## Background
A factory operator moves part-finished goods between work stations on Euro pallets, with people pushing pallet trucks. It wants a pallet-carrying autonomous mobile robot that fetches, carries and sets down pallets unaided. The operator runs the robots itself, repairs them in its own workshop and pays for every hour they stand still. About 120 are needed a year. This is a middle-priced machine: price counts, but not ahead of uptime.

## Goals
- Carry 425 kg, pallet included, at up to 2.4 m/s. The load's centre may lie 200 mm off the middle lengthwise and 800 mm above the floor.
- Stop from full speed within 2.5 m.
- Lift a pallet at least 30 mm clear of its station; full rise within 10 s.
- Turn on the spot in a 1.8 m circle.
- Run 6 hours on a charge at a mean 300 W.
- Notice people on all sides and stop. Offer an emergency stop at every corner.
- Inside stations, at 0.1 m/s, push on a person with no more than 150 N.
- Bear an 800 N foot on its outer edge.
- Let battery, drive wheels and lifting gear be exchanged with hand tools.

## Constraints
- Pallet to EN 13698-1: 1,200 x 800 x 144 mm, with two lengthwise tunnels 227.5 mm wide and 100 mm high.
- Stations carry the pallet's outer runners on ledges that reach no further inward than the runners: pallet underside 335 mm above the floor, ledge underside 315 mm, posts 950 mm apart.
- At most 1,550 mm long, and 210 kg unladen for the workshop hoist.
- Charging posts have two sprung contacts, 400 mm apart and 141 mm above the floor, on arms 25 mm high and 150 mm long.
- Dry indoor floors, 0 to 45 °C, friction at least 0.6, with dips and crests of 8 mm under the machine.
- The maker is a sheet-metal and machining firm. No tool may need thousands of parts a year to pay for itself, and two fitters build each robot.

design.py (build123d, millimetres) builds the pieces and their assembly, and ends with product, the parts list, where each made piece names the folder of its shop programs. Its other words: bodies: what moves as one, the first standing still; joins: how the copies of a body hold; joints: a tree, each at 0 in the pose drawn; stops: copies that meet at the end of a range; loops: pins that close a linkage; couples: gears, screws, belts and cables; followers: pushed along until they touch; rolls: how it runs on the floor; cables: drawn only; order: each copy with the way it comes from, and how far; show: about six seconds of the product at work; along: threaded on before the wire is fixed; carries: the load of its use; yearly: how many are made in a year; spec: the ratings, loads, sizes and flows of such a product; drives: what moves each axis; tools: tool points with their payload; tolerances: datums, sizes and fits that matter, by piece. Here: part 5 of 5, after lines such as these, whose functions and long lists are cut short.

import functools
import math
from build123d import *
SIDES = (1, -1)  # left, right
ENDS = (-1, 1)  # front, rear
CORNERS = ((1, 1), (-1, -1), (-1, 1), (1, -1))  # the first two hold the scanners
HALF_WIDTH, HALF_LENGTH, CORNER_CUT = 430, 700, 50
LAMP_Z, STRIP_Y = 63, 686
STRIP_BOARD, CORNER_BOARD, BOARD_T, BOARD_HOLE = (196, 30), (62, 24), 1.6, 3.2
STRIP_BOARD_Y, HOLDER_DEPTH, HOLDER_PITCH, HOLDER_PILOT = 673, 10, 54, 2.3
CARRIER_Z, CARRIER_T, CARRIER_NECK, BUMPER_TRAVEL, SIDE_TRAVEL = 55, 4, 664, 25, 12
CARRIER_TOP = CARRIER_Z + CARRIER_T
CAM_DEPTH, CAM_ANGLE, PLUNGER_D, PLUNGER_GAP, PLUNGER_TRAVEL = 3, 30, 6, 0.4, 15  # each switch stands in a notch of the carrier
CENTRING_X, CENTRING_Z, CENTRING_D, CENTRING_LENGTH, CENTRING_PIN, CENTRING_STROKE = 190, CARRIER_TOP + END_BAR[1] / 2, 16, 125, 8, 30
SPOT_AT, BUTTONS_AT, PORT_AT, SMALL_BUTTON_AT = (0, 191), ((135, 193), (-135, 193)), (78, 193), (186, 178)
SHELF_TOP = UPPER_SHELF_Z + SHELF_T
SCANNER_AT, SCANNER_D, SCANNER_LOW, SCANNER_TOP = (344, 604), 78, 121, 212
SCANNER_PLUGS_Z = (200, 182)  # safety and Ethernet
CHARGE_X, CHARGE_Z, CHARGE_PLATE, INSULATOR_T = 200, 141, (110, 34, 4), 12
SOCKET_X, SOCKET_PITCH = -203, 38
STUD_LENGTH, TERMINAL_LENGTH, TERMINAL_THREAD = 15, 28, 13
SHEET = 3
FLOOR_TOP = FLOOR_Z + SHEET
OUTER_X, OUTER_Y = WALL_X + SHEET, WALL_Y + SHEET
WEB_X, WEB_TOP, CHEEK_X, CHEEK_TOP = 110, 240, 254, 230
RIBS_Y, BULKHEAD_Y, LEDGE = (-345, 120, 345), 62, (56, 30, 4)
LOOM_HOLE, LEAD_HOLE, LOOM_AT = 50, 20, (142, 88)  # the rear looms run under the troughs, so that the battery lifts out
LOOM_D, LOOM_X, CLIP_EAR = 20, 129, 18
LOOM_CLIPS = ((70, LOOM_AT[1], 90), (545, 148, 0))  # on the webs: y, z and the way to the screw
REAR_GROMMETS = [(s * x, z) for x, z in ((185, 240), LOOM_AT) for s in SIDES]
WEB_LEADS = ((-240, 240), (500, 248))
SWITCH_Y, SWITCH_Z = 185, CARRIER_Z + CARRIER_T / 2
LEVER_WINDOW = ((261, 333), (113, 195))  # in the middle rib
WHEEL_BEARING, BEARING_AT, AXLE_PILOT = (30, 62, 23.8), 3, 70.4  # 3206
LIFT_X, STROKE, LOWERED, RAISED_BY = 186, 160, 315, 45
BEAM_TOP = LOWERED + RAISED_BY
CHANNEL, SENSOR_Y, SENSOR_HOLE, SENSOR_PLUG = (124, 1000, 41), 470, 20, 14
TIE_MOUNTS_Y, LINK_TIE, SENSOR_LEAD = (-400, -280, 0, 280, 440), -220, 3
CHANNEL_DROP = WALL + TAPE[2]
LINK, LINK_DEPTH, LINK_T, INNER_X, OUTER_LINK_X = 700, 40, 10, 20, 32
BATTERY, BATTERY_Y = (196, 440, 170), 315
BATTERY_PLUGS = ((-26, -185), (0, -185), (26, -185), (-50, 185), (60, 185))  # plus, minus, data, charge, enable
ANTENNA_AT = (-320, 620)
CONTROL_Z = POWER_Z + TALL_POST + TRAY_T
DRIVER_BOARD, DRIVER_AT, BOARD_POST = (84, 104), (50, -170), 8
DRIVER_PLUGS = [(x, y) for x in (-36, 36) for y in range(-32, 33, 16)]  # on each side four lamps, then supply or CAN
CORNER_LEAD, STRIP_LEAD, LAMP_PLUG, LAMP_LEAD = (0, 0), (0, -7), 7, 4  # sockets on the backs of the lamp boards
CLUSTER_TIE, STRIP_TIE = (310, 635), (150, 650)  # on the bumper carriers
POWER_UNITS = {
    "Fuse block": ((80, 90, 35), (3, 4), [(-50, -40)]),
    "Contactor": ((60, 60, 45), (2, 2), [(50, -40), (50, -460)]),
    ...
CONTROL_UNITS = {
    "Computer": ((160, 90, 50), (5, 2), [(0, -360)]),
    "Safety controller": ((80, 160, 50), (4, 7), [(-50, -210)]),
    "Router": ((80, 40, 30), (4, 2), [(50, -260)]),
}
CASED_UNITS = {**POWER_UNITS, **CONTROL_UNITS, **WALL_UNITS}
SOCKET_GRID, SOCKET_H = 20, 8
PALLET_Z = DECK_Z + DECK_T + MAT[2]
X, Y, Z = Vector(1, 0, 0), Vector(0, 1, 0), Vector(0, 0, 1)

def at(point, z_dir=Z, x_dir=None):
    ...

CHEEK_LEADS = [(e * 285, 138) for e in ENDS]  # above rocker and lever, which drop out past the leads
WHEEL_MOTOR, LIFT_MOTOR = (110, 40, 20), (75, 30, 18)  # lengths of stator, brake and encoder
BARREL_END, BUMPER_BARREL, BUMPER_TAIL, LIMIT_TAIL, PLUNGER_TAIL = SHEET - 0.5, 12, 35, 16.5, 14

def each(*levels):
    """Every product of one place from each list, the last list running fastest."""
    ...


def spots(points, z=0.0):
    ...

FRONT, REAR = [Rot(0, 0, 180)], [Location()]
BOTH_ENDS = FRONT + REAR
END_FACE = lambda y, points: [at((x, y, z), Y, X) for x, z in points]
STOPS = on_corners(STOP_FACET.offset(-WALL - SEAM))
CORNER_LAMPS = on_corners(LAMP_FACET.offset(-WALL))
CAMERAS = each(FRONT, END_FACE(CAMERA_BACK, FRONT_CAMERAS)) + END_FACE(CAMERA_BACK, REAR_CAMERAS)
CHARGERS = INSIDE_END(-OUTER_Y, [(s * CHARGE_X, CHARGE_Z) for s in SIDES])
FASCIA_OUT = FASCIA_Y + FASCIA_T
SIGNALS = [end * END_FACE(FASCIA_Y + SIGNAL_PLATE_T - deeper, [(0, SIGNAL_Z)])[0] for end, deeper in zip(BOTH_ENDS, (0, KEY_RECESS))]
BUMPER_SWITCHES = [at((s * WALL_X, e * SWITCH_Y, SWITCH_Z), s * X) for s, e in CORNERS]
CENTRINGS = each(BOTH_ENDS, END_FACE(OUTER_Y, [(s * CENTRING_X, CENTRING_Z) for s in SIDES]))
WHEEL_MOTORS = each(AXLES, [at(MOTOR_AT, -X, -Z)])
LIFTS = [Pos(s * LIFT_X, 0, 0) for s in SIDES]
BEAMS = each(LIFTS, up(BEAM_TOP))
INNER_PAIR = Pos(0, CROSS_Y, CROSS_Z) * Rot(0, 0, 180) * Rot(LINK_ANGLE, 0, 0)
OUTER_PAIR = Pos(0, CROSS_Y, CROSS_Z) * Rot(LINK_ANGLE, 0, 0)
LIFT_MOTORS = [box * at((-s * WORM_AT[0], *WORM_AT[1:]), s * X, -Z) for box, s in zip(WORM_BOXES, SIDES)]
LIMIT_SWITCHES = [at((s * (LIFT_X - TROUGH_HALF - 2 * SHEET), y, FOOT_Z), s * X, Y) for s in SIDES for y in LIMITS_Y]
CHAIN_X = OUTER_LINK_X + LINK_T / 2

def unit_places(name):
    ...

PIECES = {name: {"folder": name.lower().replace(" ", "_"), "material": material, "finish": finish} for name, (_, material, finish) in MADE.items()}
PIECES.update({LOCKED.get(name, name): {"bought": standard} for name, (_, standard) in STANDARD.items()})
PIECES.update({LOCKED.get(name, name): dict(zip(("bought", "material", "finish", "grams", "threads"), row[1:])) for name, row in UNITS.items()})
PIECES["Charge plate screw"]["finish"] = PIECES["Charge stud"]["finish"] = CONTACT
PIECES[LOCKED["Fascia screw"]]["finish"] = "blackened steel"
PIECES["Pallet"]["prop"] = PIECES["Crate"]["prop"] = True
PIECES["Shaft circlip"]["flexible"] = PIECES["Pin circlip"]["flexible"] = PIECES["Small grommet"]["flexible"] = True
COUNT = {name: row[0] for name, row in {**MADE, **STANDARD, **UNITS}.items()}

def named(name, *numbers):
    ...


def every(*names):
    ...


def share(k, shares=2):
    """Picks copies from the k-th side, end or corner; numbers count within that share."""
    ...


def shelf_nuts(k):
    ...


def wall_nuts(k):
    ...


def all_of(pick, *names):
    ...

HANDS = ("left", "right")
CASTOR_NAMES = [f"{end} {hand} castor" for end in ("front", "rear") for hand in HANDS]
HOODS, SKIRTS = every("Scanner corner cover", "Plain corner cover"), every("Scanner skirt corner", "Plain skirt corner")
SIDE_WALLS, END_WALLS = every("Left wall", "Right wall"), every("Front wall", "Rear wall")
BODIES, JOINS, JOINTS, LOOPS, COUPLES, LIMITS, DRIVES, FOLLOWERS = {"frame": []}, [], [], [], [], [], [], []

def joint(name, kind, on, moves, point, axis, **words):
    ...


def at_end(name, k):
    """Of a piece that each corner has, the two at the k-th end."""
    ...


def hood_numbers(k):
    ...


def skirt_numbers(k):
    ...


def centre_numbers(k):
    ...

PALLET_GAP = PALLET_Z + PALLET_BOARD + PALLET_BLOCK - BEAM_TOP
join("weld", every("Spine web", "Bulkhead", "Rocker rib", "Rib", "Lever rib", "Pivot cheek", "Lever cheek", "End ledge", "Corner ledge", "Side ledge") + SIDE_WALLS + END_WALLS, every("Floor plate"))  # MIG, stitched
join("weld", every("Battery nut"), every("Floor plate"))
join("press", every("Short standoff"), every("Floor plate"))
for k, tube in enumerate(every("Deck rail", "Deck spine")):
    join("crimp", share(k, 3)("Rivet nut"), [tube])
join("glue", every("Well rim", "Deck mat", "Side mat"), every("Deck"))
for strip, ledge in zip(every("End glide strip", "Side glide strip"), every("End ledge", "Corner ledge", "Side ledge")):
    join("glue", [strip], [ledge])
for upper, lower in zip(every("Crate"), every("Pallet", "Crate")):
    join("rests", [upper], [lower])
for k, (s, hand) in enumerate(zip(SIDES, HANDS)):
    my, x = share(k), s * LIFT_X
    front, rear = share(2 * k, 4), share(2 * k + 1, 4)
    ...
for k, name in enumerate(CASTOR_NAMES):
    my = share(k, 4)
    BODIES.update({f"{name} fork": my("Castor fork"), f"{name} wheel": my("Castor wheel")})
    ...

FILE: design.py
# The bumper's sideways give in its rubber mounts has no joint, nor have the buttons and the key
BODIES["bumper"] = (SKIRTS + every("Bumper carrier", "Carrier nut", "Carrier tie mount", "Corner lens", "Lens holder", "Corner lamp board", "Holder screw", "Skirt insert", "Strip housing", "Strip lens", "Strip lamp board", "Splice screw")
                    + every("End bar", "End bar screw") + [copy for name in ("Cover block", "Cover screw") for k in range(4) for copy in named(name, *skirt_numbers(k))])
joint("bumper", "slide", "frame", "bumper", (0, 0, SWITCH_Z), Y, range=[-BUMPER_TRAVEL, BUMPER_TRAVEL])
LIMITS += [{"joint": "bumper", "at": -e * BUMPER_TRAVEL, "between": [at_end("Bumper carrier", k)[0], END_WALLS[k]]} for k, e in enumerate(ENDS)]
for k, (switch, centring) in enumerate(zip(BUMPER_SWITCHES, CENTRINGS)):
    my, name = share(k, 4), f"plunger {k + 1}"
    BODIES[name] = my("Switch plunger")
    joint(name, "slide", "frame", name, switch.position, -Plane(switch).z_dir, range=[0, PLUNGER_TRAVEL])
    FOLLOWERS += [{"joint": name, "between": all_of(my, "Switch plunger", "Bumper carrier"), "toward": -1}]
    name = f"centring pin {k + 1}"
    BODIES[name] = my("Centring pin")
    joint(name, "slide", "frame", name, centring.position, -Plane(centring).z_dir, range=[0, CENTRING_STROKE])
    FOLLOWERS += [{"joint": name, "between": my("Centring pin") + share(k // 2)("End bar"), "toward": -1}]

# The pallet lies free on the deck or on the beams; its slide only lets it rise with them
BODIES["pallet"] = every("Pallet", "Crate")
joint("pallet", "slide", "frame", "pallet", (0, 0, PALLET_Z), Z, range=[0, STROKE - RAISED_BY - PALLET_GAP], loose=True)


# ---------------------------------------------------------------- order of assembly

def put(copies, way=None, travel=40):
    return {"put": copies, "from": list(way), "travel": travel} if way is not None else {"put": copies}


def led_in(copies, *moves):
    return {"put": copies, "path": [list(move) for move in moves]}


def group(name, *steps):
    return {"group": name, "steps": list(steps)}


def frame_steps():
    """Clinch parts go into the flat sheets, and tabs place the sheets. The weld nuts follow the seams, and the pivots are then reamed in line; rivet nuts and rubber follow the coating."""
    steps = [put(every("Floor plate")), put(every("Short standoff"), -Z), put(every("Spine web"), Z), put(every("Bulkhead"), Z, 220)]
    for k, (s, hand) in enumerate(zip(SIDES, HANDS)):
        my = share(k)
        steps += [put(all_of(my, "Rocker rib", "Rib", "Lever rib"), s * X, 300), put(my("End ledge"), s * X)]
        for n, cheek in enumerate(("Pivot cheek", "Lever cheek"), 1):
            steps += [group(f"{hand} cheek {n}", put(my(cheek)), put(my("Pivot eye", n), -s * X)), put([f"@{hand} cheek {n}"], Z, 240)]
        steps += [put(my("Stop pad", 2), -Y), put(my("Trough seat"), s * X, 260),
                  group(f"{hand} wall", put([SIDE_WALLS[k]]), put(all_of(my, "Keeper pad", "Side ledge"), s * X), put(my("Corner ledge"), -s * X)), put([f"@{hand} wall"], s * X, 60)]
    for k, e in enumerate(ENDS):
        inside = wall_nuts(k) + all_of(share(k), "Deck ledge", "Centring nut")
        stops = [] if k else [put(every("Stop gusset"), Y), put(every("Stop pad")[::2], Y, 60)]
        steps += [group(f"end wall {k + 1}", put([END_WALLS[k]]), put(inside, -e * Y), *stops, put(at_end("Stop bracket", k), e * Y)), put([f"@end wall {k + 1}"], e * Y, 130)]
    steps += [put(every("Deck rail"), Z)]
    for k, s in enumerate(SIDES):
        my = share(k)
        steps += [led_in(my("Lower shelf"), s * 5 * X, s * 60 * (X - Y)), group(f"shelf {k + 1}", put(my("Upper shelf")), put(shelf_nuts(k), -Z)), led_in([f"@shelf {k + 1}"], s * 5 * X, s * 60 * (X - Y))]
    return steps + [put(every("Battery nut"), -Z), put(every("Rivet nut")[:8], Z), put(every("Grommet") + every("Short edging")[4:], Y, 20), put(every("Small grommet", "Long edging") + every("Short edging")[:4], X, 20)]


def carrier_steps():
    """The switches are set against the bare carriers, where the gap can be seen, once the spring plungers have centred them."""
    steps = [put(all_of(share(n, 8), "Mount foot", "Mount rubber", "Mount stud"), CORNERS[n // 2][0] * X) for n in range(8)]
    steps += [put(every("Mount screw"), -Z), put(every("Glide bush"), Z, 25)]
    for k, (s, e) in enumerate(zip(SIDES, ENDS)):
        steps += [led_in(every("End glide strip")[k::2], 10 * Z, 100 * e * Y), led_in(share(k)("Side glide strip"), 10 * Z, 70 * s * X)]
    for k, (s, e) in enumerate(CORNERS):
        my = share(k, 4)
        steps += [group(f"carrier {k + 1}", put(my("Bumper carrier")), put(my("Carrier nut") + every("Carrier tie mount")[k::4], Z)),
                  led_in([f"@carrier {k + 1}"], 18 * Z, 90 * (s * X + e * Y)), *[led_in(my(name), 20 * Z, 60 * s * X) for name in ("Glide washer", "Mount nut")]]
    steps += [led_in([bar], 18 * Z, 90 * e * Y) for bar, e in zip(every("End bar"), ENDS)] + [put(every("End bar screw"), -Z)]
    for k in range(len(CENTRINGS)):
        my, inward = share(k, 4), -ENDS[k // 2] * Y
        steps += [group(f"centring plunger {k + 1}", put(all_of(my, "Centring plunger", "Centring pin")), put(my("Thin nut M16"), -inward, 60)), led_in([f"@centring plunger {k + 1}"], 60 * inward, -80 * Z)]
    for k, (s, _) in enumerate(CORNERS):
        my = share(k, 4)
        steps += [group(f"bumper switch {k + 1}", put(all_of(my, "Bumper switch", "Switch plunger")), put(my("Thin nut M10"), s * X)), put([f"@bumper switch {k + 1}"], -s * X, 20)]
    return steps


def castor_steps(k):
    my = share(k, 4)
    return [put(all_of(my, "Castor plate", "Castor fork", "Castor wheel"), -Z, 120), put(my("Castor screw"), -Z, 120)]


def rocker_steps(k):
    my, out, hand = share(k), SIDES[k] * X, HANDS[k]
    front, rear = share(2 * k, 4), share(2 * k + 1, 4)
    bushed = lambda pivot, castor: [put(pivot("Pivot boss"), out), put(named("Castor pad", castor), -Z, 70), put(pivot("Pivot bush", 1), -out, 70), put(pivot("Pivot bush", 2), out)]
    pinned = lambda pivot, e: [put(pivot("Pivot pin"), out, 160), led_in(pivot("Keeper plate"), -6 * e * Y, 4 * Z, 80 * out), put(pivot("Keeper screw"), out, 80)]
    swung = {"at": [0, RIBS_Y[1] + 25, sum(LEVER_WINDOW[1]) / 2], "axis": list(X), "angle": -30}  # the lever's nose goes through the middle rib, then its tail swings up
    upper = my("Wheel screw", *((5, 6), (2, 3))[k])  # the wheel is turned to tighten these through the wall's window
    return [
        group(f"{hand} axle", put(my("Axle housing")), put(all_of(my, "Wheel bearing outer ring", "Wheel bearing inner ring"), -out, 50), put(my("Wheel shaft"), out, 100),
              put(my("Shaft circlip"), -out, 55), put(my("Wheel key"), -Y, 60)),
        group(f"{hand} wheel", put(my("Wheel core")), put(my("Tyre"), out, 50)),
        group(f"{hand} lever", put(my("Castor lever")), *bushed(rear, 3 + k), put(all_of(my, "Follower stud", "Follower roller"), -out), put(my("Follower washer"), out), put(my("Follower nut"), out), *castor_steps(k + 2)),
        {**led_in([f"@{hand} lever"], 135 * (Y - Z), -150 * Z), "turn": swung}, *pinned(rear, 1),
        group(f"{hand} rocker", put(my("Rocker arm")), *bushed(front, 1 + k),
              *[put(my("Buffer stud", n) + my("Buffer rubber", n), Z) for n in (1, 2)], put([f"@{hand} axle"], out, 130), put(my("Wheel bearing shim"), -out, 60),
              put(all_of(my, "Wheel gearbox", "Wheel gearbox output", "Wheel gearbox input"), -out, 60), put(my("Gearbox screw"), out, 100),
              put(all_of(my, "Wheel motor stator", "Wheel motor rotor", "Wheel brake", "Wheel encoder"), -Y, 60), put(my("Wheel motor screw"), -Y, 200), *castor_steps(k)),
        put([f"@{hand} rocker"], -Z, 200), *pinned(front, -1),
        led_in([f"@{hand} wheel"], 5 * out, -200 * Z), put([screw for screw in my("Wheel screw") if screw not in upper], out, 100), led_in(upper, 20 * out, -30 * Z, 80 * out)]


def lift_steps(k):
    my, inward, hand = share(k), -SIDES[k] * X, HANDS[k]
    link = lambda n: [f"@{hand} link {n}"]
    clips = lambda n: [put(my("Pin circlip", n), X, 15), put(my("Pin circlip", n + 1), -X, 15)]
    return [
        *[group(f"{hand} link {n + 1}", put(my("Scissor link", n + 1)), put(my("Link bush")[3 * n:3 * n + 3], side * X, 20)) for n, side in enumerate((-1, 1, 1, -1))],
        *[group(f"{hand} sensor {n}", put(my("Pallet sensor", n)), put(my("Panel nut M18", n), Z)) for n in (1, 2)],
        group(f"{hand} beam", put(my("Beam channel")), put(all_of(my, "Beam lug", "Roller track"), -Z, 50), put(my("Beam bracket"), -Z, 50),
              *[put([f"@{hand} sensor {n}"], -Z, 60) for n in (1, 2)], put(my("Tie mount"), -Z, 60)),
        group(f"{hand} thrust block", put(my("Thrust block")), put(my("Thrust bearing outer ring", 1), Y), put(my("Thrust bearing outer ring", 2), -Y)),
        group(f"{hand} spindle", put(all_of(my, "Ball screw", "Ball nut")), put(my("Lock nut", 2), Y)),
        group(f"{hand} lift", put(link(1)), put(my("Inner spacer"), X), put(my("Spacer screw", 1, 2), -X), put(link(2), X), put(my("Spacer screw", 3, 4), X),
              put(my("Link web"), Plane(INNER_PAIR).z_dir), put(my("Web screw"), Plane(INNER_PAIR).z_dir), put(my("Lift pin", 2, 3), X, 100),
              put(my("Track roller", 1), X), put(my("Track roller", 2), -X), *clips(5),
              put(link(3), X), put(my("Outer spacer"), -X, 100), put(my("Spacer screw", 5, 6), X), put(my("Nut carriage"), -X, 120), put(link(4), -X), put(my("Spacer screw", 7, 8), -X), *clips(3),
              put(my("Track roller", 3), X), put(my("Track roller", 4), -X), *clips(9), put(my("Cable chain"), Plane(OUTER_PAIR).z_dir), put(my("Chain screw"), Plane(OUTER_PAIR).z_dir),
              {"put": my("Cable tie"), "in_place": "tied"}, put(my("Anchor block"), Y, 60), put(my("Lift pin", 1), X, 120), *clips(1),
              put(my("Slide washer"), -Y), put([f"@{hand} spindle"], -Y, 100), put(my("Flange screw"), -Y, 150), put(my("Thrust bearing inner ring", 1), -Y, 120), put([f"@{hand} thrust block"], -Y, 120),
              put(my("Thrust bearing inner ring", 2), -Y, 100), put(my("Lock nut", 1), -Y, 90), put(my("Spindle key"), X, 70),
              led_in([f"@{hand} beam"], 70 * Y, 80 * Z), put(my("Lift pin", 4), X, 120), led_in(my("Pin circlip", 7), 8 * X, -60 * Z), led_in(my("Pin circlip", 8), -8 * X, -60 * Z),
              put(my("Roller guide", 1), X), put(my("Roller guide", 2), -X), put(every(f"{hand.title()} trough"), -Z, 70), put(my("Guide screw"), -Z),
              put(my("Block shim"), Z, 60), put(my("Block screw")[:4], X), put(my("Block screw")[4:], -X), put(my("Switch plate"), inward), put(my("Switch plate screw"), inward),
              put(every(f"{hand.title()} worm gearbox") + all_of(my, "Worm wheel", "Worm"), -Y, 70), put(my("Worm gearbox screw"), -Y, 100),
              put(all_of(my, "Lift motor stator", "Lift motor rotor", "Lift brake", "Lift encoder"), inward, 60), put(my("Lift motor screw"), inward, 140), put(my("Foam tape"), Z), put(my("Beam cover"), Z, 60)),
        put([f"@{hand} lift"], Z, 200), led_in(my("Trough washer"), -20 * Z, 15 * inward, -160 * Z), put(my("Trough screw"), -Z, 180), led_in(my("Limit switch"), 15 * inward, 120 * Z), led_in(my("Thin nut M8"), 18 * inward, 120 * Z)]


def electrics_steps():
    steps = []
    for k, s in enumerate(SIDES):
        my = share(k)
        steps += [group(f"charge contact {k + 1}", put(my("Charge plate")), put(my("Charge stud"), -Y), put(my("Charge terminal"), Y), put(my("Charge insulator"), Y), put(my("Charge plate screw"), -Y)),
                  put([f"@charge contact {k + 1}"], -Y, 100), put(my("Insulator screw"), Y, 20), put(my("Loom clip"), s * X), put(my("Clip screw"), s * X)]
    return steps + [
        put(every("Charge socket"), Y, 100), put(every("Socket screw"), Y, 90),
        group("power tray", put(every("Power tray")), put(every(*POWER_UNITS), Z), put(every("Unit screw")[:18] + every("Sounder screw"), Z, 70)),
        group("control tray", put(every("Control tray")), put(every(*CONTROL_UNITS, "Board standoff"), Z, 70), put(every("Lamp driver board"), Z, 70), put(every("Unit screw")[18:24] + every("Board screw"), Z, 70)),
        put(["@power tray"], Z, 260), put(every("Tall standoff") + every("Tray screw")[4:], Z, 260), led_in(every("Brake chopper"), 40 * Y, 140 * Z), put(every("Unit screw")[24:], Y, 60),
        put(["@control tray"], Z, 160), put(every("Tray screw")[:4], Z, 160),
        put(every("Battery"), Z, 270), put(every("Battery screw"), Z, 270)]


def end_steps(k):
    my, out, end = share(k), ENDS[k] * Y, ("Front", "Rear")[k]
    devices, nuts = (every("Floor spot"), []) if k == 0 else (every("Start button", "Push button", "Service port"), every("Panel nut M19"))
    steps = [group(f"{end} scanner", put(all_of(my, "Safety scanner", "Scanner window")), put(my("Scanner bracket"), Z, 50), put(my("Bracket screw", 1, 2), Z)),
             put([f"@{end} scanner"], out, 110), put(my("Bracket screw", 3, 4), out, 90), led_in(my("Antenna"), 10 * Z, 90 * out)]
    for n in ((0, 1), (2,))[k]:
        its = share(n, COUNT["Depth camera"])
        steps += [group(f"camera {n + 1}", put(its("Camera bracket")), put(its("Depth camera"), out), put(its("Camera screw"), -out)), put([f"@camera {n + 1}"], Z, 140), put(its("Camera foot screw"), Z, 140)]
    return steps + [
        put(my("Fascia standoff"), out, 90), group(f"{end} fascia", put(every(f"{end} fascia")), put(devices, out), put(nuts + my("Panel nut M12"), -out)),
        put([f"@{end} fascia"], out, 60), put(my("Fascia screw"), out),
        put(every(("Signal standoff", "Key standoff")[k]), out, 90), group(f"{end} signal", put(my("Signal plate")), put(every(("Green lamp", "Key switch")[k]), out), put(my("Panel nut M22"), -out)),
        put([f"@{end} signal"], out, 60), put(my("Signal screw"), out),
        group(f"{end} panel", put(my("Centre panel")), put(named("Cover block", *centre_numbers(k)), -out)),
        put([f"@{end} panel"], out, 90), put(named("Cover screw", *centre_numbers(k)), -out, 20)]


def hood_steps(k):
    my, normal, out = share(k, 4), Plane(STOPS[k]).z_dir, CORNERS[k][1] * Y
    return [put(my("Stop plate"), normal), put(all_of(my, "Emergency stop button", "Emergency stop head"), normal), led_in(my("Panel nut M16"), -19 * normal, 40 * normal.cross(out).cross(normal), 60 * out),
            group(f"hood {k + 1}", put([HOODS[k]]), put(named("Cover block", *hood_numbers(k)), -Z)),
            led_in([f"@hood {k + 1}"], 40 * normal, 150 * Z), put(named("Cover screw", *hood_numbers(k)), -Z, 170)]


def bumper_steps(k):
    my, normal, (s, e) = share(k, 4), Plane(CORNER_LAMPS[k]).z_dir, CORNERS[k]
    return [group(f"skirt {k + 1}", put([SKIRTS[k]]), put(my("Lens holder"), -normal), put(my("Corner lens"), normal), put(my("Corner lamp board"), -normal), put(my("Holder screw"), -normal),
                  put(named("Cover block", *skirt_numbers(k)), -Z, 60)),
            put([f"@skirt {k + 1}"], s * X + e * Y, 120), put(named("Cover screw", *skirt_numbers(k)), -Z)]


# The harness is laid and tied in bundles before the covers go on, and plugged in as each is fitted.
ORDER = frame_steps() + carrier_steps() + electrics_steps() + [step for steps in (rocker_steps, lift_steps, end_steps) for k in range(2) for step in steps(k)]
for k, s in enumerate(SIDES):
    my = share(k)
    ORDER += [group(f"{HANDS[k]} panel", put(my("Side panel")), put(my("Clinch nut"), Z, 10)), put([f"@{HANDS[k]} panel"], s * X, 60), put(my("Side panel screw"), -Z, 170)]
ORDER += [step for steps in (hood_steps, bumper_steps) for k in range(4) for step in steps(k)]
for k, (s, e) in enumerate(zip(SIDES, ENDS)):
    my = share(k)
    ORDER += [group(f"light strip {k + 1}", put(my("Strip housing")), put(my("Strip lens"), e * Y), put(my("Strip lamp board"), X, 220)),
              put([f"@light strip {k + 1}"], e * Y, 80), put(my("Skirt insert"), s * X, 70)]
ORDER += [put(every("Splice screw"), -Z, 60), group("spine", put(every("Deck spine")), put(every("Rivet nut")[8:], Z)), put(["@spine"], Z, 90), put(every("Deck"), Z, 90), put(every("Deck screw"), Z, 90),
          put(every("Well rim", "Deck mat", "Side mat"), Z, 90), put(every("Well lip"), Z, 90), put(every("Pallet"), Z, 90)]
ORDER += [put([crate], Z) for crate in every("Crate")]


# ---------------------------------------------------------------- harness

CABLE_BEND = 3.6  # radius, in diameters
RED, SHEATH, MOTOR_LEAD, SIGNAL, SAFE, DATA = (f"{colour} rubber" for colour in ("red", "black", "orange", "grey", "yellow", "green"))


def plug(name, socket, copy=0):
    """A unit's socket; like every terminal here, its z is the way the lead leaves."""
    (_, _, high), rows, _ = CASED_UNITS[name]
    return unit_places(name)[copy] * GridLocations(SOCKET_GRID, SOCKET_GRID, *rows).locations[socket] * Pos(0, 0, high + SOCKET_H)


def tails(places, depth):
    return each(places, [at((0, 0, -depth), -Z)])


def servo_plugs(motor, lengths, radii):
    """Winding, brake and encoder."""
    heights = (20 - lengths[0], -lengths[0] - lengths[1] / 2, lengths[2] / 2 - sum(lengths))
    return [motor * at((r, 0, z), X) for r, z in zip(radii, heights)]


def rounded(d, route):
    """Points and directions along straight runs between (body, corner) pairs, with a bend at each corner."""
    points = [Vector(p) for _, p in route]
    ways = [(b - a).normalized() for a, b in zip(points, points[1:])]
    through = [(route[0][0], points[0], ways[0])]
    for (body, _), corner, a, b in zip(route[1:], points[1:], ways, ways[1:]):
        half = math.radians(a.get_angle(b)) / 2
        leg = max(CABLE_BEND * d * math.tan(half), 2)
        through += [(body, corner - a * leg, a), (body, corner + (b - a).normalized() * leg * math.tan(half / 2), (a + b).normalized()), (body, corner + b * leg, b)]
    return [[body, list(point), list(way)] for body, point, way in through + [(route[-1][0], points[-1], ways[-1])]]


def lead(d, finish, start, out, corners, back, end, body="frame"):
    """Leaves one terminal straight for out, runs by the corners, and enters the other straight for back."""
    route = [(body, start.position), (body, (start * Pos(0, 0, out)).position)] if out else start
    return {"d": d, "finish": finish, "through": rounded(d, route + [("frame", p) for p in (*corners, (end * Pos(0, 0, back)).position, end.position)])}


def sensor_route(k, e):
    """From a pallet sensor along the beam, through a cable chain, down the outer link and in a slack loop to the web's grommet."""
    s, hand = SIDES[k], HANDS[k]
    side, high = -s * e, LINK_DEPTH / 2 + 6.5
    plan = [(0, 420), (side * 53, 385), (side * 53, 335)] if e > 0 else [(0, 318)]
    beam = [(x, y, -SENSOR_PLUG) for x, y in [(0, e * (SENSOR_Y - 12)), *plan]]
    entry = [] if e > 0 else [(310, high - 3.5)]
    link = [(side * (CHAIN_X + 4), y, z) for y, z in [*entry, (262, high), (-95, high)]]
    link += [(side * CHAIN_X, y, (LINK_DEPTH + SENSOR_LEAD) / 2 + 0.2) for y in (LINK_TIE + 40, -275)]
    through, level = WEB_LEADS[0][0] - 2 * e, WEB_LEADS[0][1]
    loop = [(s * (WEB_X + x), y, z) for x, y, z in ((22, -290 + 6 * e, WEB_TOP), (18 - 2 * e, through, level), (-22, through, level))]
    return [(f"{hand} beam", (BEAMS[k] * Pos(p)).position) for p in beam] + [(f"{hand} outer links", (LIFTS[k] * OUTER_PAIR * Pos(p)).position) for p in link] + [("frame", p) for p in loop]


def lane(n):
    """The n-th place in a bundle."""
    return 4.5 * (n % 3 - 1), 4.4 * (n // 3 - 1.5)


def loom(s, n, y):
    """A lead's place in the bundle that runs along a web, clear of the gearbox."""
    across, high = lane(n)
    return s * (LOOM_X + across), y, LOOM_AT[1] + high


def drop(s, n, y):
    """From behind the rear fascia through the upper grommet, down the web and forward to y."""
    (across, high), (x, z) = lane(n), REAR_GROMMETS[0]
    down = LOOM_CLIPS[1][0] - high
    return [(s * (x + across), OUTER_Y + 12, z - high), (s * (x + across), down, z - high), (s * (LOOM_X + across), down, 190), loom(s, n, down), loom(s, n, y)]


def switch_route(k):
    """From the k-th bumper switch over the rocker or lever, and through its cheek."""
    s, e = CORNERS[k]
    y, z = CHEEK_LEADS[ENDS.index(e)]
    return [(s * 299, e * SWITCH_Y, z), (s * 299, y, z), (s * 200, y, z)]


def lamp_route(socket, k, n, run):
    """From a lamp's plug through its tie on the k-th carrier, and in a slack bow to the lower grommet."""
    s, e = CORNERS[k]
    fast = [socket.position, (socket * Pos(0, 0, 16)).position] + [(s * x, e * y, z) for x, y, z in run]
    return [("bumper", point) for point in fast] + [("frame", loom(s, n, e * (OUTER_Y + 20)))]


TIED_Z = CARRIER_TOP + SENSOR_PLUG - CHANNEL_DROP - SHEET
CLUSTER_RUN = [(CLUSTER_TIE[0] + x, CLUSTER_TIE[1], TIED_Z + z) for x, z in ((25, 0), (-25, 0), (-70, 38))]
STRIP_RUN = [(STRIP_TIE[0] + x, STRIP_TIE[1], TIED_Z + z) for x, z in ((-60, 0), (70, 0), (70, 34))]
PACK = each([Pos(0, BATTERY_Y, FLOOR_TOP)], spots(BATTERY_PLUGS, BATTERY[2] + SOCKET_H))
CONTACTS = tails(CHARGERS, TERMINAL_LENGTH - INSULATOR_T)
SOCKET = tails(END_FACE(OUTER_Y, [(SOCKET_X, CHARGE_Z)]), 18)[0]
WHEEL_PLUGS = [servo_plugs(motor, WHEEL_MOTOR, (50, 46, 38)) for motor in WHEEL_MOTORS]
LIFT_PLUGS = [servo_plugs(motor, LIFT_MOTOR, (40, 37, 33)) for motor in LIFT_MOTORS]
SCANNERS, SCAN_DATA = (each(BOTH_ENDS, spots([SCANNER_AT]), [at((-SCANNER_D / 2 - 6, 6, z), -X)]) for z in SCANNER_PLUGS_Z)
SAFE_SPEEDS = tails(WHEEL_MOTORS, sum(WHEEL_MOTOR) + SOCKET_H)
STOP_TAILS, BUMPER_TAILS, LIMIT_TAILS = tails(STOPS, 22), tails(BUMPER_SWITCHES, BUMPER_TAIL), tails(LIMIT_SWITCHES, LIMIT_TAIL)
CAMERA_TAILS = each(CAMERAS, [at((37, 0, 0), -Z)])
AERIALS = each(BOTH_ENDS, spots([ANTENNA_AT], SHELF_TOP), [at((18, 0, 4), X)])
LAMP, KEY, ENABLE = tails(SIGNALS[:1] + each(SIGNALS[1:], spots([(-5, 0), (5, 0)])), 29)
SPOT = tails(each(FRONT, END_FACE(FASCIA_OUT, [SPOT_AT])), 22)[0]
RESET, RELEASE, PORT, START = tails(END_FACE(FASCIA_OUT, [*BUTTONS_AT, PORT_AT, SMALL_BUTTON_AT]), 22)
CLUSTERS = tails(each(CORNER_LAMPS, spots([CORNER_LEAD])), HOLDER_DEPTH + BOARD_T + LAMP_PLUG)
STRIPS = tails(each(BOTH_ENDS, END_FACE(STRIP_BOARD_Y, [(0, LAMP_Z)]), spots([STRIP_LEAD])), LAMP_PLUG)
DRIVER = each([Pos(*DRIVER_AT, CONTROL_Z + BOARD_POST + BOARD_T)], spots(DRIVER_PLUGS))

# Rails
#   The key's first pole closes the battery's own contactor; with the key off, nothing outside the battery is live.
#   48 V battery, 100 A fuse, 16 mm2: fuse block; from there the converter (10 A, 1.5 mm2), the drive contactor and the precharge relay (5 A, 0.75 mm2).
#   48 V drives, behind the drive contactor: wheel drives (30 A slow each, 4 mm2), lift drive (15 A slow, 1.5 mm2) and brake chopper (20 A slow, 2.5 mm2).
#   The precharge relay fills the drives' capacitors with 2.2 A for half a second before the contactor closes.
#   Braking charges the battery. If that is full or cut off, the chopper takes the laden robot's 1760 J from 57 V: 38 A, falling to none in 1.6 s.
#   If its transistor shorts or it runs hot, its fault contact has the safety controller open contactor and precharge relay within 0.1 s (170 J); cut-out and fuse back this up.
#   48 V charge, 55 A, 70 A fuse, 16 mm2: front plates through the charge contactor; 30 A, 4 mm2, from the rear socket to the battery's own switched input.
#   24 V, 12 A from the converter, 3 A fuse on each output: computer, safety controller, motion controller, router, lamp driver, and each drive's logic and encoders, which stay on in a stop.
#   The 16 mm2 leads are single cores; every other cable holds all cores of its circuit, and ends in a keyed plug.
# Loads
#   Wheel motors (20 A, 40 peak, 2.5 mm2) and their encoders: their wheel drive.
#   Wheel brakes (24 V, 0.5 A each) and the encoders' safe outputs: safety controller, which switches the scanners' fields by speed and direction and holds 0.1 m/s and 0.1 rad/s where they are muted.
#   Lift motors (6 A, limited to 7.2, 0.75 mm2), their brakes and encoders: one channel of the lift drive, three leads each.
#   Stop buttons, bumper switches, scanners, key, reset and brake release: safety controller, two channels each.
#   The safety controller feeds the coils of drive contactor and precharge relay, and each drive's torque-off input.
#   A stop goes by wire from the safety controller to each wheel drive's SS1 input, and to the motion controller; no network lies in its way.
#   Within 30 ms the drives brake by themselves along a watched ramp of 1.5 m/s2 (IEC 60204-1, category 1), 2 m from full speed; then torque-off, contactor and brakes drop.
#   They drop at once if the ramp is missed. A stop holds the scanners' fields for 3 s, whatever the encoders read.
#   With the key in its recovery position the release button lifts the wheel brakes, in a stop too, while the torque stays off.
#   The lifts run only while the scanners' field round the robot is clear.
#   The lift drive's current limit falls with the height that the absolute encoder reads, to 3.9 A at the top, so that a beam never pushes more than 4700 N.
#   The two lifts' currents weigh each pallet as it leaves its station; one that is too heavy is set down again.
#   Limit switches, pallet sensors, start button, sounder, charge contactor and the battery's data: motion controller.
#   Cameras: computer, by USB. Scanners' measurements, antennas, service port, computer and safety controller: router.
#   Corner clusters, light strips, green lamp and floor spot: the lamp driver's eight outputs.
#   CAN runs from the motion controller through the three drives to the lamp driver.
CABLES = [
    # Wheel motors
    lead(8, MOTOR_LEAD, WHEEL_PLUGS[0][0], 60, [(54, -166, 125)], 24, plug("Wheel drive", 0), "left rocker"),
    lead(4, SHEATH, WHEEL_PLUGS[0][1], 15, [(40, -91, 145), (40, -91, 229)], 19, plug("Safety controller", 13), "left rocker"),
    lead(4, DATA, WHEEL_PLUGS[0][2], 74, [(60, -230, 101)], 19, plug("Wheel drive", 5), "left rocker"),
    lead(4, SAFE, SAFE_SPEEDS[0], 20, [(100, -268, 120), (-76, -94, 120), (-76, -94, 225)], 15, plug("Safety controller", 6), "left rocker"),
    lead(8, MOTOR_LEAD, WHEEL_PLUGS[1][0], 34, [], 48, plug("Wheel drive", 4, 1), "right rocker"),
    lead(4, SHEATH, WHEEL_PLUGS[1][1], 15, [(-83, -94, 140), (-83, -94, 228)], 18, plug("Safety controller", 5), "right rocker"),
    lead(4, DATA, WHEEL_PLUGS[1][2], 92, [], 18, plug("Wheel drive", 2, 1), "right rocker"),
    lead(4, SAFE, SAFE_SPEEDS[1], 20, [(-100, -268, 120), (-57, -92, 138), (-57, -92, 225)], 15, plug("Safety controller", 12), "right rocker"),
    # 48 V
    lead(8, RED, plug("Fuse block", 9), 40, [], 30, plug("Contactor", 0)),
    lead(8, RED, plug("Contactor", 1), 30, [], 40, plug("Fuse block", 10)),
    lead(8, RED, PACK[0], 30, [(-26, -10, 241), (-89, -10, 241), (-89, -10, 143)], 53, plug("Fuse block", 11)),
    lead(8, SHEATH, PACK[1], 30, [(0, -30, 241), (0, -30, 142)], 52, plug("Fuse block", 2)),
    lead(9, SHEATH, plug("Fuse block", 8), 34, [(-30, -150, 124)], 34, plug("Wheel drive", 3)),
    lead(9, SHEATH, plug("Fuse block", 4), 43, [(16, -70, 133), (16, -150, 133)], 43, plug("Wheel drive", 3, 1)),
    lead(8, RED, CONTACTS[0], 44, [(200, -530, 81), (60, -530, 81), (60, -530, 140)], 40, plug("Contactor", 2, 1)),
    lead(8, RED, plug("Contactor", 1, 1), 38, [(40, -50, 138)], 48, plug("Fuse block", 5)),
    lead(8, SHEATH, CONTACTS[1], 59, [(-200, -515, 81), (-70, -515, 81), (-70, -515, 140)], 50, plug("Fuse block", 0)),
    lead(9, SHEATH, SOCKET, 142, [(-203, 430, 247), (-203, 500, 247)], 36, PACK[3]),
    lead(6, SHEATH, plug("Fuse block", 1), 38, [(-62, -75, 129)], 39, plug("Lift drive", 3)),
    lead(6, SHEATH, plug("Fuse block", 7), 35, [(-30, -37, 126), (40, -37, 126)], 36, plug("Converter", 3)),
    lead(6, SHEATH, plug("Fuse block", 3), 55, [(-50, -105, 141), (1, -450, 141)], 12, plug("Brake chopper", 0)),
    lead(4, SHEATH, plug("Fuse block", 6), 16, [], 15, plug("Precharge relay", 0)),
    lead(3, SIGNAL, ENABLE, 12, [(170, 601, 248), (170, 500, 248)], 37, PACK[4]),
    # Lift motors
    lead(5, MOTOR_LEAD, LIFT_PLUGS[0][0], 45, [(86, -360, 130)], 40, plug("Lift drive", 8)),
    lead(4, SHEATH, LIFT_PLUGS[0][1], 53, [(51, -340, 125)], 35, plug("Lift drive", 9)),

    lead(4, DATA, LIFT_PLUGS[0][2], 72, [(-50, -486, 110)], 20, plug("Lift drive", 4)),
    lead(5, MOTOR_LEAD, LIFT_PLUGS[1][0], 45, [(-30, -486, 130)], 40, plug("Lift drive", 10)),
    lead(4, SHEATH, LIFT_PLUGS[1][1], 50, [], 38, plug("Lift drive", 5)),
    lead(4, DATA, LIFT_PLUGS[1][2], 57, [(-70, -486, 125)], 35, plug("Lift drive", 0)),
    # 24 V
    lead(4, SHEATH, plug("Converter", 6), 22, [(60, -426, 112), (60, -426, 226), (60, -370, 226)], 16, plug("Computer", 6)),
    lead(4, SHEATH, plug("Converter", 1), 34, [(40, -426, 124), (-20, -426, 124), (-20, -426, 226)], 16, plug("Safety controller", 22)),
    lead(4, SHEATH, plug("Converter", 2), 16, [(-20, -330, 106)], 26, plug("Motion controller", 15)),
    lead(4, SHEATH, plug("Converter", 0), 15, [(74, -427, 145), (77, -426, 206)], 16, plug("Router", 6)),
    lead(4, SHEATH, plug("Converter", 8), 38, [(30, -310, 128), (30, -94, 128), (30, -94, 178), (30, -138, 178)], 16, DRIVER[9]),
    lead(4, SHEATH, plug("Converter", 4), 20, [], 15, plug("Wheel drive", 4)),
    lead(4, SHEATH, plug("Converter", 9), 23, [], 23, plug("Wheel drive", 6, 1)),
    lead(4, SHEATH, plug("Converter", 5), 16, [], 26, plug("Lift drive", 6)),
    # CAN, Ethernet, USB and radio
    lead(4, DATA, plug("Motion controller", 11), 46, [(-40, -340, 126)], 36, plug("Lift drive", 1)),
    lead(4, DATA, plug("Lift drive", 11), 30, [(-60, -300, 120)], 29, plug("Wheel drive", 0, 1)),
    lead(4, DATA, plug("Wheel drive", 5, 1), 16, [], 16, plug("Wheel drive", 1)),
    lead(4, DATA, plug("Wheel drive", 6), 19, [(15, -170, 109), (15, -170, 140), (15, -91, 140), (14, -91, 178)], 16, DRIVER[4]),
    lead(4, DATA, PACK[2], 29, [(-20, 130, 240), (-20, -62, 240), (-20, -62, 110)], 30, plug("Motion controller", 14)),
    lead(4, DATA, plug("Motion controller", 3), 146, [], 16, plug("Computer", 0)),
    lead(4, DATA, plug("Computer", 9), 20, [], 15, plug("Router", 2)),
    lead(4, DATA, plug("Safety controller", 23), 20, [], 22, plug("Router", 0)),
    lead(4, DATA, PORT, 24, [*drop(1, 9, 28), (66, -173, 205)], 15, plug("Router", 5)),
    lead(4, DATA, SCAN_DATA[0], 110, [(-189, -604, 228), (-68, -604, 228), (-68, -560, 228), (-32, -494, 245)], 55, plug("Router", 4)),
    lead(4, DATA, SCAN_DATA[1], 109, [*drop(1, 11, 15), (44, -177, 205)], 15, plug("Router", 3)),
    lead(4, SHEATH, CAMERA_TAILS[0], 18, [(-147, -601, 226), (-55, -601, 226), (-55, -524, 226), (0, -524, 226)], 16, plug("Computer", 4)),
    lead(4, SHEATH, CAMERA_TAILS[1], 19, [(73, -600, 230), (73, -524, 230), (0, -524, 230)], 20, plug("Computer", 5)),
    lead(4, SHEATH, CAMERA_TAILS[2], 17, [*drop(1, 6, -10), (1, -192, 225)], 15, plug("Computer", 7)),
    lead(3, SHEATH, AERIALS[0], 12, [(290, -620, 215), (65, -620, 228), (65, -560, 228), (3, -499, 213)], 23, plug("Router", 7)),
    lead(3, SHEATH, AERIALS[1], 110, [*drop(-1, 8, -3), (-13, -130, 206)], 16, plug("Router", 1)),
    # Stop circuit
    lead(3, SAFE, plug("Safety controller", 21), 12, [(42, -161, 247), (78, -89, 150)], 12, plug("Wheel drive", 7)),
    lead(3, SAFE, plug("Safety controller", 0), 30, [(-67, -91, 226), (-96, -88, 115)], 12, plug("Wheel drive", 1, 1)),
    lead(3, SAFE, plug("Safety controller", 7), 12, [(-83, -337, 221), (-98, -436, 152)], 12, plug("Motion controller", 1)),
    lead(3, SAFE, plug("Safety controller", 14), 13, [(-19, -381, 216), (-15, -443, 200)], 12, plug("Brake chopper", 1)),
    lead(3, SAFE, plug("Safety controller", 20), 12, [(-40, -92, 222), (-40, -92, 102), (-40, -170, 102)], 12, plug("Wheel drive", 2)),
    lead(3, SAFE, plug("Safety controller", 19), 15, [(-37, -94, 225), (-37, -94, 116)], 26, plug("Wheel drive", 7, 1)),
    lead(3, SAFE, plug("Safety controller", 27), 15, [(-21, -95, 225), (-21, -95, 115)], 25, plug("Lift drive", 7)),
    lead(3, SAFE, plug("Safety controller", 26), 12, [(60, -170, 222)], 122, plug("Contactor", 2)),
    lead(3, SAFE, plug("Safety controller", 11), 14, [], 106, plug("Precharge relay", 1)),
    lead(5, SAFE, SCANNERS[0], 239, [(-57, -608, 235), (-56, -572, 235), (-12, -572, 235), (-12, -250, 235)], 25, plug("Safety controller", 8)),
    lead(5, SAFE, SCANNERS[1], 109, [*drop(1, 5, 28), (-6, -171, 229)], 19, plug("Safety controller", 25)),
    lead(4, SAFE, STOP_TAILS[0], 16, [*drop(1, 8, -3), (-17, -169, 225)], 15, plug("Safety controller", 18)),
    lead(4, SAFE, STOP_TAILS[1], 16, [(-77, -601, 240), (-77, -566, 240), (-10, -566, 240), (-10, -230, 240)], 30, plug("Safety controller", 16)),
    lead(4, SAFE, STOP_TAILS[2], 16, [*drop(-1, 5, 28), (-100, -86, 226)], 16, plug("Safety controller", 4)),
    lead(4, SAFE, STOP_TAILS[3], 16, [(65, -601, 240), (65, -565, 240), (-5, -565, 240), (-5, -210, 240)], 30, plug("Safety controller", 17)),
    lead(3, SAFE, BUMPER_TAILS[0], 15, [*switch_route(0), loom(1, 2, 240), loom(1, 2, -11), (13, -171, 226)], 16, plug("Safety controller", 24)),
    lead(3, SAFE, BUMPER_TAILS[1], 15, [*switch_route(1), (-92, -280, 124), (-92, -92, 124), (-92, -92, 236)], 26, plug("Safety controller", 1)),
    lead(3, SAFE, BUMPER_TAILS[2], 15, [*switch_route(2), loom(-1, 2, 240), loom(-1, 2, 13), (-45, -135, 226)], 16, plug("Safety controller", 10)),
    lead(3, SAFE, BUMPER_TAILS[3], 15, [*switch_route(3), (-8, -280, 116), (-8, -92, 140), (-8, -92, 238)], 28, plug("Safety controller", 15)),
    lead(3, SAFE, KEY, 12, [*drop(-1, 3, 28), (-67, -130, 222)], 12, plug("Safety controller", 3)),
    lead(3, SAFE, RESET, 24, [*drop(1, 7, -17), (21, -127, 225)], 15, plug("Safety controller", 9)),
    lead(3, SAFE, RELEASE, 24, [*drop(-1, 7, 28), (-45, -106, 232)], 22, plug("Safety controller", 2)),
    # Motion controller
    lead(3, SIGNAL, LIMIT_TAILS[0], 12, [(85, -440, 185)], 105, plug("Motion controller", 7)),
    lead(3, SIGNAL, LIMIT_TAILS[1], 14, [(83, -480, 161)], 81, plug("Motion controller", 13)),
    lead(3, SIGNAL, LIMIT_TAILS[2], 12, [(-85, -453, 185), (-85, -453, 120)], 40, plug("Motion controller", 6)),
    lead(3, SIGNAL, LIMIT_TAILS[3], 12, [(-85, -426, 179), (-85, -426, 122), (-85, -480, 122)], 42, plug("Motion controller", 5)),
    lead(3, SHEATH, sensor_route(0, -1), 0, [(18, -463, 195), (-24, -449, 109)], 29, plug("Motion controller", 10)),
    lead(3, SHEATH, sensor_route(0, 1), 0, [(69, -425, 200), (69, -425, 133)], 53, plug("Motion controller", 12)),
    lead(3, SHEATH, sensor_route(1, -1), 0, [(-98, -384, 186), (-73, -484, 106)], 26, plug("Motion controller", 4)),
    lead(3, SHEATH, sensor_route(1, 1), 0, [(-57, -400, 214), (-44, -463, 107)], 27, plug("Motion controller", 9)),
    lead(3, SIGNAL, START, 24, [*drop(1, 10, -45), (96, -263, 93)], 13, plug("Motion controller", 8)),
    lead(3, SIGNAL, plug("Sounder", 0), 16, [(-80, -530, 96)], 16, plug("Motion controller", 0)),
    lead(3, SIGNAL, plug("Contactor", 0, 1), 11, [(39, -492, 114), (-80, -492, 114)], 34, plug("Motion controller", 2)),
    # Lamps
    lead(4, SIGNAL, LAMP, 17, [(-45, -600, 230), (-45, -530, 230), (-10, -530, 230), (-10, -255, 230), (20, -255, 230), (20, -255, 200)], 38, DRIVER[0]),
    lead(4, SIGNAL, SPOT, 26, [(0, -600, 234), (45, -600, 234), (45, -560, 234), (5, -560, 234), (5, -260, 234), (86, -260, 204)], 42, DRIVER[5]),
    lead(LAMP_LEAD, SIGNAL, lamp_route(CLUSTERS[0], 0, 1, CLUSTER_RUN), 0, [loom(1, 1, 28), (28, -63, 182)], 20, DRIVER[8]),
    lead(LAMP_LEAD, SIGNAL, lamp_route(CLUSTERS[1], 1, 8, CLUSTER_RUN), 0, [loom(-1, 8, -555), (-42, -396, 213)], 51, DRIVER[1]),
    lead(LAMP_LEAD, SIGNAL, lamp_route(CLUSTERS[2], 2, 1, CLUSTER_RUN), 0, [loom(-1, 1, 28), (-3, -130, 178)], 16, DRIVER[3]),
    lead(LAMP_LEAD, SIGNAL, lamp_route(CLUSTERS[3], 3, 8, CLUSTER_RUN), 0, [loom(1, 8, -555), (104, -481, 128), (95, -317, 208)], 46, DRIVER[6]),
    lead(LAMP_LEAD, SIGNAL, lamp_route(STRIPS[0], 1, 0, STRIP_RUN), 0, [loom(-1, 0, -545), (-37, -396, 213)], 51, DRIVER[7]),
    lead(LAMP_LEAD, SIGNAL, lamp_route(STRIPS[1], 0, 0, STRIP_RUN), 0, [loom(1, 0, 28), (33, -132, 182)], 20, DRIVER[2]),
]

PAYLOAD = 425


def lifted(height):
    """Both beams move in step; they take the pallet along once they meet it."""
    return {**{f"{hand} lift": height for hand in HANDS}, "pallet": max(0, height - PALLET_GAP)}


product = {
    "name": "Pallet-carrying autonomous mobile robot",
    "yearly": 120,
    "pieces": PIECES,
    "bodies": BODIES,
    "joins": JOINS,
    "joints": JOINTS,
    "stops": LIMITS,
    "loops": LOOPS,
    "couples": COUPLES,
    "followers": FOLLOWERS,
    "rolls": {"along": list(-Y), "wheels": [[f"{name} wheel", tyre] for name, tyre in zip((*HANDS, *CASTOR_NAMES), every("Tyre", "Castor wheel"))]},
    "drives": DRIVES,
    "tools": [{"on": cover, "at": [s * LIFT_X, 0, BEAM_TOP], "payload_kg": PAYLOAD / 2} for s, cover in zip(SIDES, every("Beam cover"))],
    "carries": [{"on": every("Beam cover"), "newtons": round(PAYLOAD * 9.81)}],
    "cables": CABLES,
    "order": ORDER,
    "tolerances": {"Axle housing": {"general": "ISO 2768-mK", "features": [{"at": [0, 0, BEARING_AT + WHEEL_BEARING[2] / 2], "size": "JS7"}]}},  # the bearing's seat eases when warm; shoulder and shim hold the ring endwise
    "show": [{"light": True, "seconds": 0.3},
             {"move": {"roll": 450}, "seconds": 1.2},
             {"move": lifted(PALLET_GAP), "seconds": 0.6},
             {"move": lifted(STROKE - RAISED_BY), "seconds": 1.2},
             {"move": {"roll": 0, **{f"{name} swivel": 180 for name in CASTOR_NAMES}}, "seconds": 1.2},
             {"move": lifted(PALLET_GAP), "seconds": 1},
             {"move": lifted(-RAISED_BY), "seconds": 0.9}],
    "spec": {"grams": 175000, "size": [2 * HALF_LENGTH, 2 * HALF_WIDTH, None], "volts": 48, "watts": 300, "run_hours": 6, "use": "indoor", "celsius": [0, 45]},
}
